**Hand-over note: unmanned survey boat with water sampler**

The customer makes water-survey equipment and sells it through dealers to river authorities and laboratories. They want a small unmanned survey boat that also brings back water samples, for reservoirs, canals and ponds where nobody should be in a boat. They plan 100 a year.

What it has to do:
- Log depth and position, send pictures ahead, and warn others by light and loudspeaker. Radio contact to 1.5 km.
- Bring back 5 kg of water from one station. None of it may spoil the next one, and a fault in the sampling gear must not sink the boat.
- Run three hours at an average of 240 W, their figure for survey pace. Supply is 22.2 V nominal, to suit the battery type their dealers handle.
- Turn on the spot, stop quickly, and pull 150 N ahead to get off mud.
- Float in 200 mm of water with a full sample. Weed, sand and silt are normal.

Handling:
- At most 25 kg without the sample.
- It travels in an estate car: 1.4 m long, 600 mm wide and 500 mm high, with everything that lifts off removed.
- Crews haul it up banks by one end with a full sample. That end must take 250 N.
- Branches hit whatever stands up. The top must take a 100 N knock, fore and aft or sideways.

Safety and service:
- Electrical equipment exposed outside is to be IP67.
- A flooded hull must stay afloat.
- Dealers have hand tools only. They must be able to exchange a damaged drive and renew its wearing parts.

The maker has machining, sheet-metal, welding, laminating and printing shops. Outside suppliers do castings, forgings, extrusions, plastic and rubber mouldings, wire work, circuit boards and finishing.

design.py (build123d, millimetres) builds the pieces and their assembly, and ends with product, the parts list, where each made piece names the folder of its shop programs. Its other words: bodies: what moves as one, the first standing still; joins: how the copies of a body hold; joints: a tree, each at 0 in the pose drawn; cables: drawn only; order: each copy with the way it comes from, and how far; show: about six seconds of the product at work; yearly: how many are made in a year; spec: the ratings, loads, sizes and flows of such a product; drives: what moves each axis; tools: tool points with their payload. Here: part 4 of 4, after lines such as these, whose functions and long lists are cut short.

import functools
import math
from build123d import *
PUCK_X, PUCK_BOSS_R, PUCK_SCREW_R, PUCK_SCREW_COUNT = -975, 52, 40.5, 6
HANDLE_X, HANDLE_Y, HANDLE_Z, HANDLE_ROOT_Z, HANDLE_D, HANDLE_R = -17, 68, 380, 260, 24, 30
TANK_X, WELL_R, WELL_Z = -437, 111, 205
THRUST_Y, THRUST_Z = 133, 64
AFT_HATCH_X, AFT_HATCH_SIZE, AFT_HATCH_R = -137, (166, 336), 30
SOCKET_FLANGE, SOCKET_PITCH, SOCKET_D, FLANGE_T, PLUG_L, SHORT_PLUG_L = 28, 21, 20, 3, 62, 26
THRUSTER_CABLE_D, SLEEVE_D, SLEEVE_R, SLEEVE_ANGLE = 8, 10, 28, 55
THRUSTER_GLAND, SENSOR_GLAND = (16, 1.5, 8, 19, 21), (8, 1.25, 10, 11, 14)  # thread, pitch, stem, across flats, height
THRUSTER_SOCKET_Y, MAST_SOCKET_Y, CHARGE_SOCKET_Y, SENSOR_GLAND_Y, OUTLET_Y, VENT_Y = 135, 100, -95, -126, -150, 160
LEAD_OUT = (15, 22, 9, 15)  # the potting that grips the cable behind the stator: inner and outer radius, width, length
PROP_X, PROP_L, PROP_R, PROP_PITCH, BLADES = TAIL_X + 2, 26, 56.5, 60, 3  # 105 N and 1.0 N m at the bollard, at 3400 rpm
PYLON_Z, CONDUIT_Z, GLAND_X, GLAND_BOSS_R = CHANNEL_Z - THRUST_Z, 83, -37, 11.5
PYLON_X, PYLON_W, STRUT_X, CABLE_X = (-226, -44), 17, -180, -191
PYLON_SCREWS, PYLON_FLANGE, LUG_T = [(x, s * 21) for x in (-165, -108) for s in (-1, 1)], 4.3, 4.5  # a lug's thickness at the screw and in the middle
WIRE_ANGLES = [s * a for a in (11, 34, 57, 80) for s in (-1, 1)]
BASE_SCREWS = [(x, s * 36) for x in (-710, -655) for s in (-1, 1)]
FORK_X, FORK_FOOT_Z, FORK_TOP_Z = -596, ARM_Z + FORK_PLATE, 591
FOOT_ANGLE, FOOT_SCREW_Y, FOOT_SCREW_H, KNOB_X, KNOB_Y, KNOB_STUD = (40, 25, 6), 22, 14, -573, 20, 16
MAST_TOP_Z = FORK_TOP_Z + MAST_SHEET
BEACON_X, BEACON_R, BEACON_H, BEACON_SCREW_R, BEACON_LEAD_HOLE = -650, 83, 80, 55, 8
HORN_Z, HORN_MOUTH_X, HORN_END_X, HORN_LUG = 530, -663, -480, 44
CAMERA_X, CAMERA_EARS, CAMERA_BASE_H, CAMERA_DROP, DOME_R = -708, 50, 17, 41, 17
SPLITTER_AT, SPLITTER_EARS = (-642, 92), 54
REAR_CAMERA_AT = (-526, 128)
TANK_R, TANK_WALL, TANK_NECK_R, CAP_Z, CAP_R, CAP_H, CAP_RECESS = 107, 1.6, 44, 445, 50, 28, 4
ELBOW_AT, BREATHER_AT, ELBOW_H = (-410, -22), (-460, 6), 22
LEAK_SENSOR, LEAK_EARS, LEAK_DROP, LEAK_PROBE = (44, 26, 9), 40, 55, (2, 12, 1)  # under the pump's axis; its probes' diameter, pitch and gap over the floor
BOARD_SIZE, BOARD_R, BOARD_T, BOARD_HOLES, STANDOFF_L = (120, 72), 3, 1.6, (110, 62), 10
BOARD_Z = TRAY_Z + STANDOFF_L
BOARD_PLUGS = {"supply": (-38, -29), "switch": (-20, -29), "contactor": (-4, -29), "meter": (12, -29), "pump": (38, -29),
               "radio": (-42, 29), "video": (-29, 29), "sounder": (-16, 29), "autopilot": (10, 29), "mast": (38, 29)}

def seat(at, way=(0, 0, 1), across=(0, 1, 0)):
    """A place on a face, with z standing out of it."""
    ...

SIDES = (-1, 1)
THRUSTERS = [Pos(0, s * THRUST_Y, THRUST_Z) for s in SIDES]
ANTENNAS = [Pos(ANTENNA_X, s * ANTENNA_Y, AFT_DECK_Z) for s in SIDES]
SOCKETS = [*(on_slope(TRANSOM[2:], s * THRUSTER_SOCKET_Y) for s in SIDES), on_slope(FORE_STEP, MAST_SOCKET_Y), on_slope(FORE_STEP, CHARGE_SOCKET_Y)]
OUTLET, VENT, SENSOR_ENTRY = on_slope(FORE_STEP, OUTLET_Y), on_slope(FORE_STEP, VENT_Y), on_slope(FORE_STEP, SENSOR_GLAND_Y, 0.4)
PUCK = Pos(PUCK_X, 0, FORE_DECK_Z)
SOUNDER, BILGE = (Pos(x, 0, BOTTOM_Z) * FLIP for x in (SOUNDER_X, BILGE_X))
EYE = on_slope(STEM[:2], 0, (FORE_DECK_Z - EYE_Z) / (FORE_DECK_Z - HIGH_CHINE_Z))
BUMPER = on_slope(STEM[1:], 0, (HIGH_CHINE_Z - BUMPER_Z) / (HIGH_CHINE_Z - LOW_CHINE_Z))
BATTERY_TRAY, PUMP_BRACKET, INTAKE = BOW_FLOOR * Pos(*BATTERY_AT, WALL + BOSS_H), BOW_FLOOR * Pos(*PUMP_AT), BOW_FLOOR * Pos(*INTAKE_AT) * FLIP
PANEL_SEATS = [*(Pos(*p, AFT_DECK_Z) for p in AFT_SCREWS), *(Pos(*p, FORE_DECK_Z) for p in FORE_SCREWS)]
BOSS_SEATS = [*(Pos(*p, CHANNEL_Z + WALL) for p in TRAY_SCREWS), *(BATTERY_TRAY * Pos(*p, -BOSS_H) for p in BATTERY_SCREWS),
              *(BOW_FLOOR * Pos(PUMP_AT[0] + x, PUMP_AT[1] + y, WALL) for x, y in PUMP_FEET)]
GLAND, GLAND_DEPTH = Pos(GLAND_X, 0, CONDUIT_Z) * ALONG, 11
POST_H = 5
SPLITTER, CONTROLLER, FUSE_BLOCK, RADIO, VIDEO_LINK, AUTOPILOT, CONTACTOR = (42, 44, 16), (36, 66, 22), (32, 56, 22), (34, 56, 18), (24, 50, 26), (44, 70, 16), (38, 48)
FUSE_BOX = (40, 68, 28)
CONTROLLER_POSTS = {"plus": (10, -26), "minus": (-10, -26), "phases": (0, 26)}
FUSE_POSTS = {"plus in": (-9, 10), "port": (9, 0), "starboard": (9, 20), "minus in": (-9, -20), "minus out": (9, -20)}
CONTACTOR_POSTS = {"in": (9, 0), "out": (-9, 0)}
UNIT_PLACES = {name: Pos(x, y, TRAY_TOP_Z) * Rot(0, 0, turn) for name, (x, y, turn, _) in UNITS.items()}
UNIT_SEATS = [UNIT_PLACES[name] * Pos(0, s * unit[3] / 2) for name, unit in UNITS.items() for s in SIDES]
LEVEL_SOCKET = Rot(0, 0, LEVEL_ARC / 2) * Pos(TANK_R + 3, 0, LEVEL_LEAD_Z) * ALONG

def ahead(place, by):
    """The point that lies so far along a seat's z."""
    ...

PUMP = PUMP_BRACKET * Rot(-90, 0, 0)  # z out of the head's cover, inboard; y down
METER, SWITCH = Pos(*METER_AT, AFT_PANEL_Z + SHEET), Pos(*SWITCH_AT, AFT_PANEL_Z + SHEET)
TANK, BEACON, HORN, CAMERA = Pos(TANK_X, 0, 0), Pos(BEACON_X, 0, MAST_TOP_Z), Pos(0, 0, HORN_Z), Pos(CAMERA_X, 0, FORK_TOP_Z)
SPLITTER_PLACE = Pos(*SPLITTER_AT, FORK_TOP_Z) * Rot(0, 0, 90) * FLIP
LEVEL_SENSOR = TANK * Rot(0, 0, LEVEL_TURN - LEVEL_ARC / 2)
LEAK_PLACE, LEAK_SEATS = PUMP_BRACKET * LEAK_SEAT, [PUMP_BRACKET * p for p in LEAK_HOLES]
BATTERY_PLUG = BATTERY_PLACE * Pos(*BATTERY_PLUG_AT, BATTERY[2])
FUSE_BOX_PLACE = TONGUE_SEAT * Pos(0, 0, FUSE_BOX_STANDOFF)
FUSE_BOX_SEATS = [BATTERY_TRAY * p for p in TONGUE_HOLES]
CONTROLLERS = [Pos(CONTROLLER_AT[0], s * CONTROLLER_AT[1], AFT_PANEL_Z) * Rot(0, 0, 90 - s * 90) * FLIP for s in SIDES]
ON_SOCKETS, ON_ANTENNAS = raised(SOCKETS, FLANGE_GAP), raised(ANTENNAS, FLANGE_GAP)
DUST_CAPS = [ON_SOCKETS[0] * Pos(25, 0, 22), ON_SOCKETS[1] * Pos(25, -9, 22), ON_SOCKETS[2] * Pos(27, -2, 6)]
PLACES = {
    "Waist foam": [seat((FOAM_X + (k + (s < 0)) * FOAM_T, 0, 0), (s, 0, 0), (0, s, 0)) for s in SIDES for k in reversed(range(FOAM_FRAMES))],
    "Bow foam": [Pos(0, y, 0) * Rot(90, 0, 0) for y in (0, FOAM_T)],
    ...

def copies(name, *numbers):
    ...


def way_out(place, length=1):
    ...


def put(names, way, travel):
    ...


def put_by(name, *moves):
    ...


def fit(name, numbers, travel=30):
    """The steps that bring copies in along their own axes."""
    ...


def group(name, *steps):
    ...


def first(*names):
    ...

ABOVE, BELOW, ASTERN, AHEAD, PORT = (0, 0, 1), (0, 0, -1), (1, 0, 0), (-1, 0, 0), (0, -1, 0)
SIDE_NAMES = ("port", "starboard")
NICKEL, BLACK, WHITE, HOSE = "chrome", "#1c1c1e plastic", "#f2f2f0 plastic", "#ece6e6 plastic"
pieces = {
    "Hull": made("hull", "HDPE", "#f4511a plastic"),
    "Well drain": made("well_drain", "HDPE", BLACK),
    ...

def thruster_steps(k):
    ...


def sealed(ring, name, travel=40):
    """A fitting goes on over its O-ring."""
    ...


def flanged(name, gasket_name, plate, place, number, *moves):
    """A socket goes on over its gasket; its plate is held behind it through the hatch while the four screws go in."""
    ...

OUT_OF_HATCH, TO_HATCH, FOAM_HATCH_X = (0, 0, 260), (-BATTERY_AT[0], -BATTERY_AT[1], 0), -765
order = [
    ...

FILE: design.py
    *sealed(1, ["GNSS antenna base-1", "GNSS radome-1"]), *fit("Puck screw", range(1, PUCK_SCREW_COUNT + 1)), put_by("Locknut-5", (0, 0, -35), (150, 0, 0), OUT_OF_HATCH),
    *(put_by(name, (135, 0, 0), OUT_OF_HATCH) for name in copies("Bow foam")),
    *fit("Floor boss", range(1, len(BOSS_SEATS) + 1), 260),
    put("Drain fitting-1", BELOW, 20), *sealed(5, "Drain plug-1"),
    group("standpipe", first("Standpipe-1"), *sealed(6, "Intake barb-1")),
    put("@standpipe", way_out(INTAKE), 160), put("Water intake-1", way_out(INTAKE), 20),
    *(step for n, s in zip((1, 2), SIDES) for step in flanged(f"Socket-{n}", f"Socket gasket-{n}", f"Socket plate-{n}", SOCKETS[n - 1], n, (0, 0, -25), (-90, -s * 30, 0))),
    *(step for n, name, s in ((3, "Mast socket-1", 1), (4, "Charging socket-1", -1))
      for step in flanged(name, f"Socket gasket-{n}", f"Socket plate-{n}", SOCKETS[n - 1], n, (0, 0, -10), (-80, -s * 10, 0))),
    *(step for n, s in zip((1, 2), SIDES) for step in flanged(f"Antenna socket-{n}", f"Antenna gasket-{n}", f"Antenna plate-{n}", ANTENNAS[n - 1], 4 + n, (0, 0, -10), (90, -s * 100, 0))),
    *sealed(2, "Hose outlet-1"), *sealed(3, "Breather vent-1"), *sealed(4, "Echo sounder-1"), put("Sensor gland-1", way_out(SENSOR_ENTRY), 20),
    *(put_by(name, way_out(OUTLET, -35), (-70, -s * 110, 0), OUT_OF_HATCH) for name, s in (("Gland nut-1", -1), ("Locknut-1", -1), ("Locknut-2", 1))),
    put("Locknut-3", ABOVE, 300),
    put("Bow eye-1", way_out(EYE), 20), put("Bow bumper-1", way_out(BUMPER), 20),
    put("Tank collar-1", ABOVE, 150),
    *fit("Fitting screw", range(3, 6)),  # the collar's other two also hold the tank's strap
    group("pump", first("Pump bracket-1"), *fit("Leak sensor nut", (1, 2), 10), put("Leak sensor-1", PORT, 20), *fit("Leak sensor screw", (1, 2)),
          put(["Pump-1", "Pump rotor-1", "Pump tube-1"], way_out(PUMP), 90), *fit("Pump screw", (1, 2), 90)),
    put_by("@pump", (0, 0, 24), (-5, 140, 0), OUT_OF_HATCH),
    *fit("Tray screw", (9, 10), 260),
    {"put": ["Suction hose-1", "Delivery hose-1"], "in_place": "threaded"},
    {"put": copies("Hose clip"), "in_place": "opened"},
    *thruster_steps(0), *thruster_steps(1),
    # with a 200 mm hex driver, between the guard's wires; the flanges pass just wide of the pod's tail
    *(put_by(f"Mount screw-{n}", (0, 0, -16), (0, math.copysign(1, y), 0), (0, 0, -155)) for n, (_, y) in enumerate(2 * PYLON_SCREWS, len(BASE_SCREWS) + 1)),
    *fit("Guard screw", (1, 2), 170),
    group("electronics", first("Electronics tray-1"), *fit("Tray nut", range(1, len(UNIT_SEATS) + 1), 10), put(copies("Standoff", 1, 2, 3, 4), BELOW, 15),
          put(["Power board-1", "Contactor-1", "Fuse block-1", "Radio-1", "Video link-1", "Autopilot-1"], ABOVE, 60),
          *fit("Unit screw", range(1, len(PLACES["Unit screw"]) + 1), 60)),
    put("@electronics", ABOVE, 220),
    group("battery tray", first("Battery tray-1"), *(put(name, PORT, 15) for name in copies("Fuse box standoff")), put("Battery fuse box-1", way_out(FUSE_BOX_SEATS[0]), 20),
          *fit("Fuse box screw", (1, 2), 40), put("Battery pad-1", way_out(FUSE_BOX_SEATS[0], -1), 10)),
    put_by("@battery tray", (0, 0, 10), TO_HATCH, OUT_OF_HATCH),
    *fit("Tray screw", range(1, 9), 260),
    put_by("Battery mat-1", way_out(BATTERY_TRAY, 40), TO_HATCH, OUT_OF_HATCH),
    put_by("Battery-1", way_out(BATTERY_TRAY, 40), TO_HATCH, OUT_OF_HATCH),
    {"put": ["Battery strap-1"], "in_place": "tied"},
    put("Battery plug-1", way_out(BATTERY_PLUG), 150),
    group("aft panel", first("Aft panel-1"), put(copies("Weld stud"), BELOW, 15), put("Voltmeter-1", ABOVE, 25), *sealed(7, "Deck switch-1"), put("Locknut-4", BELOW, 35),
          put("Aft gasket-1", BELOW, 35), put(copies("Speed controller", 1, 2), BELOW, 20), put(copies("Stud nut"), BELOW, 35)),  # the controllers lie on thermal paste
    group("fore panel", first("Fore panel-1"), put("Fore gasket-1", BELOW, 10)),
    put("@aft panel", ABOVE, 100), put("@fore panel", ABOVE, 80),
    *fit("Panel screw", range(1, len(PANEL_SEATS) + 1)),
    group("mast bracket", first("Mast base-1"), put(copies("Mast cheek", 1, 2), ABOVE, 20), put("Mast bridge-1", ABOVE, 30), put(copies("Dowel"), ABOVE, 20)),
    put("@mast bracket", ABOVE, 30),
    *fit("Mount screw", range(1, 5), 100),
    group("tank", first("Sample tank-1", "Tank cap-1"), put("Hose elbow-1", ABOVE, 30), put("Level sensor-1", way_out(LEVEL_SENSOR * LEVEL_SOCKET), 20)),
    put("@tank", ABOVE, 220),  # in service it comes out leaning aft, under the horn
    put("Tank strap-1", ABOVE, 220),  # the next two screws hold it by its eyelets
    *fit("Fitting screw", (1, 2)),
    group("horn", first("Horn bracket-1"), *fit("Bracket nut", (1, 2), 30), put(["Horn speaker-1", "Horn cover-1"], BELOW, 40), *fit("Horn bolt", (1, 2))),
    group("mast head", first("Mast plate-1"), put("Grommet-1", ABOVE, 10), put(["Beacon base-1", "Beacon lamps-1", "Beacon lens-1"], ABOVE, 20), *fit("Beacon screw", (1, 2, 3)),
          put(["Camera base-1", "Camera yoke-1", "Camera head-1", "Camera window-1"], BELOW, 20), put(["Mast junction box-1", "Rear camera-1"], BELOW, 20),
          *fit("Camera screw", range(1, 5), 70), *fit("Rear camera screw", [1]), put("@horn", BELOW, 30), *fit("Head screw", (1, 2))),
    group("mast", first("Mast fork-1"), put("Mast foot-1", ASTERN, 20), *fit("Foot screw", (1, 2), 50), put("@mast head", ABOVE, 130), *fit("Fitting screw", (6, 7), 100)),
    put("@mast", ABOVE, 60),
    *(put_by(f"Knob-{n}", (0, 0, KNOB_STUD + 2), (0, s * 160, 0)) for n, s in zip((1, 2), SIDES)),
    {"put": ["Tank hose-1"], "in_place": "threaded"},
    *(put([f"Plug-{n}", f"Cable sleeve-{n}"], way_out(SOCKETS[0]), 25) for n in (1, 2)), put(["Mast plug-1", "Charging cap-1"], way_out(SOCKETS[2]), 25),
    put(copies("Dust cap", 1, 2), ASTERN, 30), put("Dust cap-3", ABOVE, 30),
    *(put([f"Antenna base-{n}", tube, f"Antenna cap-{n}"], ABOVE, 25) for n, tube in ((1, "Telemetry antenna-1"), (2, "Video antenna-1"))),
]

joins = [
    *([name, "Hull-1", "weld"] for name in ("Well drain-1", "Standpipe-1", "Drain fitting-1", *copies("Floor boss"))),
    *([block, "Hull-1", "clamp"] for name in ("Waist foam", "Bow foam") for block in copies(name)),  # deck and bottom are the jaws: each block is cut oversize and wedged between them
    ["Voltmeter-1", "Aft panel-1", "snap"],  # its bezel is also bedded in sealant
    ["Aft gasket-1", "Aft panel-1", "glue"], ["Fore gasket-1", "Fore panel-1", "glue"], ["Level sensor-1", "Sample tank-1", "glue"], ["Battery pad-1", "Battery tray-1", "glue"],  # self-adhesive
    # each antenna is bought whole, with its tube fixed in both ferrules
    *([tube, f"{end}-{n}", "crimp"] for n, tube in enumerate(("Telemetry antenna-1", "Video antenna-1"), 1) for end in ("Antenna base", "Antenna cap")),
    *([nut, "Electronics tray-1", "press"] for nut in (*copies("Tray nut"), *copies("Standoff", 1, 2, 3, 4))),
    *([name, seat_name, "press"] for kind, seat_name in (("Bracket nut", "Horn bracket-1"), ("Leak sensor nut", "Pump bracket-1"), ("Fuse box standoff", "Battery tray-1"),
                                                         ("Dowel", "Mast bridge-1")) for name in copies(kind)),
    *([stud, "Aft panel-1", "weld"] for stud in copies("Weld stud")),
    *([f"Mast cheek-{n}", plate, "weld"] for n in (1, 2) for plate in ("Mast base-1", "Mast bridge-1")),
    ["Sample tank-1", "Hull-1", "rests"],
    *([clip, name + " hose-1", "clamp"] for clip, name in zip(copies("Hose clip"), ("Delivery", "Delivery", "Suction", "Suction"))),
    *([hose_name, barb, "press"] for hose_name, barbs in (("Tank hose-1", ("Hose outlet-1", "Hose elbow-1")), ("Delivery hose-1", ("Hose outlet-1", "Pump-1")),
                                                         ("Suction hose-1", ("Intake barb-1", "Pump-1"))) for barb in barbs),  # pushed over the barbs by hand
    ["Battery plug-1", "Battery-1", "press"],  # held by its sprung contacts and pulled off by hand
    ["Battery strap-1", "Battery-1", "tie"], ["Battery strap-1", "Battery tray-1", "tie"],  # closed by its cam buckle
]
for n in (1, 2):
    joins += [
        [f"Bearing tube-{n}", f"Thruster pod-{n}", "glue"], [f"Motor stator-{n}", f"Bearing tube-{n}", "glue"], [f"Motor rotor-{n}", f"Rotor hub-{n}", "glue"],
        [f"Drive pin-{2 * n - 1}", f"Rotor hub-{n}", "press"],
        [f"Spinner-{n}", f"Propeller shaft-{n}", "glue"], [f"Set screw-{n}", f"Shaft collar-{n}", "glue"],  # medium thread lock, undone with hand tools
        *([f"Drive pin-{i}", f"Propeller shaft-{n}", "press"] for i in (2 * n - 1, 2 * n)),
        *([f"Shaft bush-{i}", f"Bearing tube-{n}", "press"] for i in (2 * n - 1, 2 * n)),  # wear parts: drifted out once the shaft is drawn
        [f"Inlet strainer-{n}", f"Nose cone-{n}", "glue"],
        *([f"Outlet strainer-{i}", f"Thruster pod-{n}", "glue"] for i in range(4 * n - 3, 4 * n + 1)),
        *([f"Arm insert-{i}", f"Thruster pod-{n}", "press"] for i in range(3 * n - 2, 3 * n + 1)),  # set hot
        [f"Tunnel baffle-{n}", f"Thruster pod-{n}", "glue"],
        *([f"Guard wire-{(n - 1) * len(WIRE_ANGLES) + i + 1}", f"{end}-{n}", "weld"] for i in range(len(WIRE_ANGLES)) for end in ("Guard hoop", "Guard hanger")),
    ]


def strand(d, finish, points, ways):
    return {"d": d, "finish": finish, "through": [["hull", [round(c, 1) for c in p], [round(c, 3) for c in way.normalized()]] for p, way in zip(points, ways)]}


def lead(d, finish, *corners):
    """A cable in straight runs, with its corners rounded."""
    corners = [Vector(c) for c in corners]
    runs = [(b - a).normalized() for a, b in zip(corners, corners[1:])]
    points = [corners[0]]
    for corner, before, after in zip(corners[1:], runs, runs[1:]):
        reach = BEND * d * math.tan(math.radians(before.get_angle(after)) / 2)
        points += [corner - before * reach, corner + after * reach]
    return strand(d, finish, [*points, corners[-1]], [way for run in runs for way in (run, run)])


def loop(d, finish, *points):
    """A cable that hangs in a free curve."""
    points = [Vector(p) for p in points]
    runs = [b - a for a, b in zip(points, points[1:])]
    return strand(d, finish, points, [runs[0], *(a / a.length ** 2 + b / b.length ** 2 for a, b in zip(runs, runs[1:])), runs[-1]])


def spliced(one, other):
    return {**one, "through": one["through"] + other["through"]}


def rise(point, z):
    """A terminal on a lid, and the corner of its lead above it."""
    return [point, (point.X, point.Y, z)]


def fall(point, z):
    return rise(point, z)[::-1]


def on_unit(name, size, x, y):
    return ahead(UNIT_PLACES[name] * Pos(x, y), size[-1])


def post(name, size, posts, which):
    return on_unit(name, size, *posts[which]) + (0, 0, POST_H)


def on_board(name):
    x, y = BOARD_PLUGS[name]
    return Vector(AFT_HATCH_X + x, y, BOARD_Z + BOARD_T + PLUG_H)


def into(place, depth, run):
    """The last run of a cable that reaches a fitting from inside the hull."""
    return [ahead(place, -depth - run), ahead(place, -depth)]


BEND, PLUG_H = 3.4, 7  # bend radius in cable diameters; height of the board's sockets
RED_WIRE, BLACK_WIRE, GREY_WIRE, WHITE_WIRE, YELLOW_WIRE, COAX = "#c42018 plastic", "black rubber", "#707478 plastic", WHITE, "#e0c020 plastic", "#b08a60 plastic"
FUSE = {which: post("fuse block", FUSE_BLOCK, FUSE_POSTS, which) for which in FUSE_POSTS}
CONTACT = {which: post("contactor", CONTACTOR, CONTACTOR_POSTS, which) for which in CONTACTOR_POSTS}
ESC = [{which: ahead(place * Pos(*at), CONTROLLER[2] + POST_H) for which, at in CONTROLLER_POSTS.items()} for place in CONTROLLERS]
PILOT = [on_unit("autopilot", AUTOPILOT, x, y) for x in (12, -12) for y in (-26, -9, 8, 25)]
LEAK_INPUT = on_unit("autopilot", AUTOPILOT, 0, 17)
SIGNAL = [ahead(place * Pos(-12, 12), CONTROLLER[2]) for place in CONTROLLERS]
JUNCTION = ahead(SPLITTER_PLACE * Pos(-SPLITTER[0] / 2, 0), SPLITTER[2] / 2)
BOX_TOP = BATTERY_TRAY * FUSE_BOX_PLACE * seat((0, -FUSE_BOX[1] / 2, FUSE_BOX[2] / 2), (0, -1, 0), (1, 0, 0))
BOX_SIDE = BATTERY_TRAY * FUSE_BOX_PLACE * seat((FUSE_BOX[0] / 2, 0, FUSE_BOX[2] / 2), (1, 0, 0), (0, -1, 0))  # faces aft; its x points up


def from_box(height, run):
    """The first run of a lead that leaves the battery's fuse box."""
    return [ahead(BOX_SIDE * Pos(height, 0), by) for by in (0, run)]


# Rails:
#   22.2 V battery > 140 mm of 10 mm2 > fuse box beside it, which feeds three branches:
#     80 A, 10 mm2: contactor > fuse block > 40 A and 4 mm2 to each speed controller. Each is limited to 32 A, the motor's peak; full throttle takes 20 A.
#     7.5 A, 1 mm2: deck switch > power board: contactor coil, pump, voltmeter and both converters; with beacon and horn 4.3 A on a low pack.
#       Beacon and horn (1.6 A) have a 3 A plug-in fuse of their own on the board, and the 12 V converter is short-circuit proof: no fault in the mast stops steering, radio or position.
#     15 A, 2.5 mm2: charging socket on the foredeck step, for a 25.2 V 10 A charger.
#   12 V, 2 A from the power board: cameras, video encoder, video link, echo sounder.   5 V, 2 A from the power board: autopilot, radio, GNSS, level and leak sensors.
#   Each lead's plug fits only its own socket on the power board, by series or pole count; video link and sounder share one plug and one pin-out.
# Drivers and inputs:
#   Thruster motors: speed controller > 3 x 2.5 mm2 FEP cores in an 8 mm sheath > transom socket > plug > gland > stator. Sensorless; throttle from the autopilot, neutral without a signal.
#   The controllers hang under the aft panel. Its ten leads lie in loops over the fixed harness: it lifts 200 clear, and stands against the handle while they are joined or undone.
#   Pump motor: bridge on the power board, limited to 1.9 A > two cores. Beacon, horn: switches on the power board > five poles of the mast socket > trunk > junction box.
#   The beacon is switched in its return, the horn in its plus lead: its amplifier shares the ground of the audio line.
#   Camera servos and their magnetic encoders: the camera's own board. The encoder in the junction box takes both cameras' video, and gives the pan and tilt commands and the
#   horn's audio; two Ethernet pairs and their screen run by the trunk and five more poles of the mast socket to the video link.
#   GNSS, echo sounder, level sensor, leak sensor, current shunt: each by its own lead to the autopilot.
#   A fill ends at the set level, or after five minutes (6 litres). Water at the leak sensor stops the pump and calls the boat home.
#   Stop: the deck switch, or the autopilot on the radio's stop channel, drops the contactor, which cuts both thrusters.
cables = [
    *(lead(7, colour, ahead(BATTERY_PLUG * Pos(x, 0), -10), ahead(BATTERY_PLUG * Pos(x, 0), 41), ahead(BOX_TOP * Pos(x, 0), 68), ahead(BOX_TOP * Pos(x, 0), 0))
      for colour, x in ((RED_WIRE, 5.5), (BLACK_WIRE, -5.5))),
    lead(7, RED_WIRE, *from_box(24, 105), (-660, -150, 232), (-610, -203, 262), (-250, -203, 262), *fall(CONTACT["in"], 268)),
    lead(7, BLACK_WIRE, *from_box(10, 115), (-650, -150, 222), (-600, -212, 251), (-255, -212, 251), *fall(FUSE["minus in"], 244)),
    lead(2.6, RED_WIRE, *from_box(-4, 125), (-640, -150, 212), (-590, -222, 241), (-245, -222, 241), (-215, -60, 226), *fall(on_board("supply") + (-2, 0, 0), 226)),
    lead(2.6, BLACK_WIRE, *rise(FUSE["minus out"], 228), (-158, -95, 228), (-158, -45, 228), *fall(on_board("supply") + (2, 0, 0), 228)),
    *(lead(3.4, colour, *from_box(height, run), *into(SOCKETS[3] * Pos(x, 0), 14, 34)) for colour, height, run, x in ((RED_WIRE, -14, 62, -3), (BLACK_WIRE, -24, 68, 3))),
    lead(7, RED_WIRE, *rise(CONTACT["out"], 266), *fall(FUSE["plus in"], 266)),
    lead(4.5, RED_WIRE, *rise(FUSE["port"], 277), (-172, 15, 277), (-132, 15, 277), (-128, -55, 277), *fall(ESC[0]["plus"], 277)),
    lead(4.5, RED_WIRE, *rise(FUSE["starboard"], 262), (-222, -50, 268), (-222, 150, 272), (-130, 150, 277), *fall(ESC[1]["plus"], 277)),
    lead(4.5, BLACK_WIRE, *rise(FUSE["minus out"] + (0, -2.5, 0), 277), (-160, -190, 277), (-80, -190, 277), *fall(ESC[0]["minus"], 277)),
    lead(4.5, BLACK_WIRE, *rise(FUSE["minus out"] + (0, 2.5, 0), 277), (-232, -90, 277), (-232, 125, 279), (-150, 125, 277), *fall(ESC[1]["minus"], 277)),
    *(lead(THRUSTER_CABLE_D, BLACK_WIRE, *rise(esc["phases"], 256), (-42, s * 60, 250), (-42, s * 60, 190), (-52, s * THRUSTER_SOCKET_Y, 190), *into(socket, 14, 30))
      for esc, socket, s in zip(ESC, SOCKETS, SIDES)),
    lead(4, GREY_WIRE, *rise(on_board("switch"), 258), (-160, 80, 262), (-128, 80, 266), (-148, -70, 270), (-148, -100, 277), *into(SWITCH, 30, 16)),
    lead(3, GREY_WIRE, *rise(on_board("contactor"), 223), on_unit("contactor", (35,), 0, CONTACTOR[0] / 2)),
    lead(3, GREY_WIRE, *rise(on_board("meter"), 250), (-118, 20, 250), (-200, 75, 256), (-200, -20, 272), (-197, -60, 284), *into(METER, 18, 21)),
    lead(4, GREY_WIRE, *rise(on_board("pump"), 232), (-228, -10, 236), (-262, -208, 238), (-700, -208, 238), *(ahead(PUMP * Pos(0, -by), -66) for by in (55, 17))),
    lead(4.5, GREY_WIRE, *rise(on_board("autopilot"), 230), *fall(PILOT[0], 230)),
    lead(3, GREY_WIRE, *rise(on_board("radio"), 222), *fall(on_unit("radio", RADIO, -8, -20), 222)),
    lead(3, GREY_WIRE, *rise(on_board("video"), 236), *fall(on_unit("video link", VIDEO_LINK, -5, -20), 236)),
    lead(5, GREY_WIRE, *rise(on_board("sounder"), 226), (-234, 12, 226), (-234, 4, 140), *into(SOUNDER * Pos(2, 0), 24, 30)),
    lead(3, GREY_WIRE, *rise(PILOT[5], 220), (-226, 40, 220), (-226, -4, 146), *into(SOUNDER * Pos(-2, 0), 24, 36)),
    lead(2.5, WHITE_WIRE, *rise(PILOT[1], 240), (-175, 100, 284), (-205, 100, 284), (-205, -5, 284), (-120, -68, 284), *fall(SIGNAL[0], 284)),
    lead(2.5, WHITE_WIRE, *rise(PILOT[2], 284), (-170, 185, 284), (-120, 185, 284), (-125, 90, 284), *fall(SIGNAL[1], 284)),
    lead(2.5, GREY_WIRE, *rise(PILOT[3], 220), *fall(on_unit("radio", RADIO, -8, 20), 220)),
    lead(2.5, GREY_WIRE, *rise(PILOT[4], 232), (-205, -60, 232), *fall(on_unit("fuse block", FUSE_BLOCK, -9, -6), 232)),
    spliced(lead(3, WHITE_WIRE, *rise(PILOT[6], 252), (-250, 90, 252), (-250, -192, 250), (-590, -192, 250), (-640, -160, 266), (-690, -128, 258), *into(SENSOR_ENTRY, 0, 24)),
            loop(3, WHITE_WIRE, ahead(SENSOR_ENTRY, 8), ahead(SENSOR_ENTRY, SENSOR_GLAND[4]), (-662, -119, 314), (-638, -104, 314), (-592, -76, 321), *(ahead(LEVEL_SENSOR * LEVEL_SOCKET, by) for by in (12, 0)))),
    lead(3, GREY_WIRE, *rise(LEAK_INPUT, 226), (-258, 103, 240), (-262, -184, 264), (-640, -184, 264), (-720, -180, 200), *(ahead(LEAK_PLACE, LEAK_SENSOR[2] + by) for by in (18, 0))),
    lead(4, GREY_WIRE, *rise(PILOT[7], 236), (-215, 216, 240), (-720, 208, 246), (-900, 108, 292), (PUCK_X + 25, 34, 296), ahead(PUCK, -12)),
    lead(6, BLACK_WIRE, *rise(on_board("mast"), 244), (-150, 100, 250), (-215, 202, 262), (-650, 202, 256), (-700, 150, 240), *into(SOCKETS[2], 14, 42)),
    lead(5, GREY_WIRE, *rise(on_unit("video link", VIDEO_LINK, 5, 20), 240), (-240, 192, 250), (-650, 192, 250), (-690, 135, 245), *into(SOCKETS[2] * Pos(0, -5), 14, 30)),
    lead(3, COAX, *rise(on_unit("radio", RADIO, 8, -20), 242), (-238, -20, 244), (-240, -120, 256), *into(ANTENNAS[0], 14, 24)),
    lead(3, COAX, *rise(on_unit("video link", VIDEO_LINK, 6, 0), 230), (-130, 130, 262), *into(ANTENNAS[1], 14, 26)),
]
for thruster, socket, s in zip(THRUSTERS, ON_SOCKETS, SIDES):
    y, gland = s * THRUST_Y, thruster * GLAND
    sleeve = [ahead(socket * Pos(0, -SLEEVE_R, PLUG_L) * Rot(SLEEVE_ANGLE * k / 3, 0, 0) * Pos(0, SLEEVE_R), 0) for k in (3, 2, 1, 0)]
    cables += [spliced(lead(THRUSTER_CABLE_D, BLACK_WIRE, (CABLE_X, y, THRUST_Z + LEAD_OUT[1]), (CABLE_X, y, THRUST_Z + CONDUIT_Z), ahead(gland, 0)),
                       loop(THRUSTER_CABLE_D, BLACK_WIRE, ahead(gland, 12), ahead(gland, 23), (17, y, 155), (49, y, 173), (74, y, 201), (88, y, 233), (94, y, 268), (88, y, 303), *sleeve,
                            ahead(socket, PLUG_L - 8), ahead(socket, 30)))]
cables += [loop(1.6, BLACK_WIRE, ahead(socket * Pos(10.5, 10.5), FLANGE_T + 1), ahead(socket * Pos(13, 20), 9), ahead(socket * Pos(17, 23), 21), ahead(socket * Pos(22, 18), 30),
                ahead(cap * Pos(0, 10.5), 9)) for socket, cap in zip(ON_SOCKETS[:2], DUST_CAPS)]  # the dust caps' tethers
cables += [
    loop(1.6, BLACK_WIRE, *(ahead(ON_SOCKETS[2] * Pos(x, y), z) for x, y, z in ((-10.5, 10.5, FLANGE_T + 1), (-11, 17, 14), (0, 22, 24), (16, 19, 22))), ahead(DUST_CAPS[2] * Pos(0, 10.5), 9)),
    loop(9, BLACK_WIRE, ahead(ON_SOCKETS[2], 17), ahead(ON_SOCKETS[2], SHORT_PLUG_L + 2), (-656, 99, 352), (-643, 96, 395), (-638, 92, 460), (*SPLITTER_AT, 550), ahead(SPLITTER_PLACE, SPLITTER[2])),
    lead(4, BLACK_WIRE, JUNCTION + (-8, 0, 0), (BEACON_X, 35, 576), (BEACON_X, 0, 576), ahead(BEACON, 2)),
    loop(4, BLACK_WIRE, JUNCTION + (0, 0, 0), (-636, 45, 582), (-608, 15, 581), (-584, -25, 581), (-580, -62, 576), (-588, -83, 568), (-601, -89, 566), (-620, -82, 569), (-660, -58, 577),
         (-677, -25, 582), (CAMERA_X + 19, -8, 583)),
    lead(1.2, BLACK_WIRE, (-593.5, -72, 566), (-593.5, -94, 566), (-608, -94, 566), (-608, -59, 566), (-593.5, -59, 566), (-593.5, -72, 566)),  # the tie that holds it to the fork
    lead(4, BLACK_WIRE, JUNCTION + (8, 0, 0), (-626, 45, 580), (-585, 20, 580), (-575, 0, HORN_Z + 36)),
    *(loop(1.6, colour, JUNCTION + (22, 36, 0), (-600, 112, 583), (-565, 124, z), (-545, 127, z + 1), (REAR_CAMERA_AT[0] - 8, REAR_CAMERA_AT[1], z + 8))
      for colour, z in ((RED_WIRE, 574), (YELLOW_WIRE, 577), (BLACK_WIRE, 580))),
    loop(3, BLACK_WIRE, ahead(EYE, 6.5), ahead(EYE * Pos(9, 0), 7), (-1104, 17, 258), (-1127, 13, 245), (-1137, 0, 238), (-1127, -13, 245), (-1104, -17, 258), ahead(EYE * Pos(-9, 0), 7),
         ahead(EYE, 6.5)),  # painter loop
]

TILT_AT = [CAMERA_X, 0, FORK_TOP_Z - CAMERA_DROP]
product = {
    "name": "Unmanned surface survey boat with water sampler",
    "yearly": 100,
    "pieces": pieces,
    "bodies": {
        "hull": ["Hull-1"],
        **{side + " rotor": [*(f"{name}-{n}" for name in ("Propeller shaft", "Motor rotor", "Rotor hub", "Shaft collar", "Set screw", "Thrust washer", "Spinner")),
                             *copies("Drive pin", 2 * n - 1, 2 * n), side.title() + " propeller-1"] for n, side in enumerate(SIDE_NAMES, 1)},
        "camera yoke": ["Camera yoke-1"],
        "camera head": ["Camera head-1"],
        "pump rotor": ["Pump rotor-1"],
    },
    "joins": joins,
    "joints": [
        *({"name": side + " propeller", "type": "hinge", "on": "hull", "moves": side + " rotor", "at": [PROP_X, s * THRUST_Y, THRUST_Z], "axis": [1, 0, 0]} for side, s in zip(SIDE_NAMES, SIDES)),
        {"name": "camera pan", "type": "hinge", "on": "hull", "moves": "camera yoke", "at": [CAMERA_X, 0, FORK_TOP_Z - CAMERA_BASE_H], "axis": [0, 0, 1], "range": [-180, 180]},
        {"name": "camera tilt", "type": "hinge", "on": "camera yoke", "moves": "camera head", "at": TILT_AT, "axis": [0, 1, 0], "range": [-110, 30]},
        {"name": "pump", "type": "hinge", "on": "hull", "moves": "pump rotor", "at": list(PUMP.position), "axis": [0, 1, 0]},  # forward fills, back purges
    ],
    "drives": [
        *({"joint": side + " propeller", "by": [f"Motor stator-{n}", f"Motor rotor-{n}"], "rated": 1.1, "peak": 1.6, "speed": 3400 * 6} for n, side in enumerate(SIDE_NAMES, 1)),
        {"joint": "camera pan", "by": ["Camera base-1", "Camera yoke-1"], "rated": 0.02, "peak": 0.05, "speed": 60},
        {"joint": "camera tilt", "by": ["Camera yoke-1", "Camera head-1"], "rated": 0.02, "peak": 0.05, "speed": 60},
        {"joint": "pump", "by": ["Pump-1", "Pump rotor-1"], "rated": 0.35, "peak": 0.6, "speed": 300 * 6},
    ],
    "tools": [{"on": "Sample tank-1", "at": [TANK_X, 0, WELL_Z + 70], "payload_kg": 5}],
    "cables": cables,
    "order": order,
    "show": [
        {"light": True, "seconds": 0.5},
        {"move": {"port propeller": 1440, "starboard propeller": -1440, "camera pan": 100}, "seconds": 2, "steady": True},
        {"move": {"port propeller": 2160, "starboard propeller": -720, "camera pan": -20, "camera tilt": -60}, "seconds": 2, "steady": True},
        {"move": {"pump": 1080, "camera pan": 0, "camera tilt": 0}, "seconds": 2, "steady": True},
    ],
    "spec": {
        "size": [None, 500, 712],
        "grams": 20000,
        "volts": 22.2, "watts": 240, "run_hours": 3, "ip": 67, "use": "outdoor, wet",
        "loads": [
            {"on": "Hull-1", "newtons": 250, "way": list(ASTERN), "at": [HANDLE_X, 0, HANDLE_Z]},  # lifted by the handle with a full tank
            {"on": "Mast plate-1", "newtons": 100, "way": list(ASTERN), "at": [FORK_X, 0, MAST_TOP_Z]},  # a knock of 5 g on the mast head
            {"on": "Mast plate-1", "newtons": 100, "way": list(PORT), "at": [FORK_X, 0, MAST_TOP_Z]},
            *({"on": side.title() + " propeller-1", "newtons": 100, "way": list(AHEAD), "at": [PROP_X, s * THRUST_Y, THRUST_Z]} for side, s in zip(SIDE_NAMES, SIDES)),  # bollard thrust
            *({"joint": side + " propeller", "newton_metres": 1.6} for side in SIDE_NAMES),
        ],
        "flows": [{"of": "water", "bar": 0.5, "in": list(ahead(INTAKE, -4)), "out": [*ELBOW_AT, CAP_Z + CAP_H - CAP_RECESS - 8], "bore": 6}],
    },
}
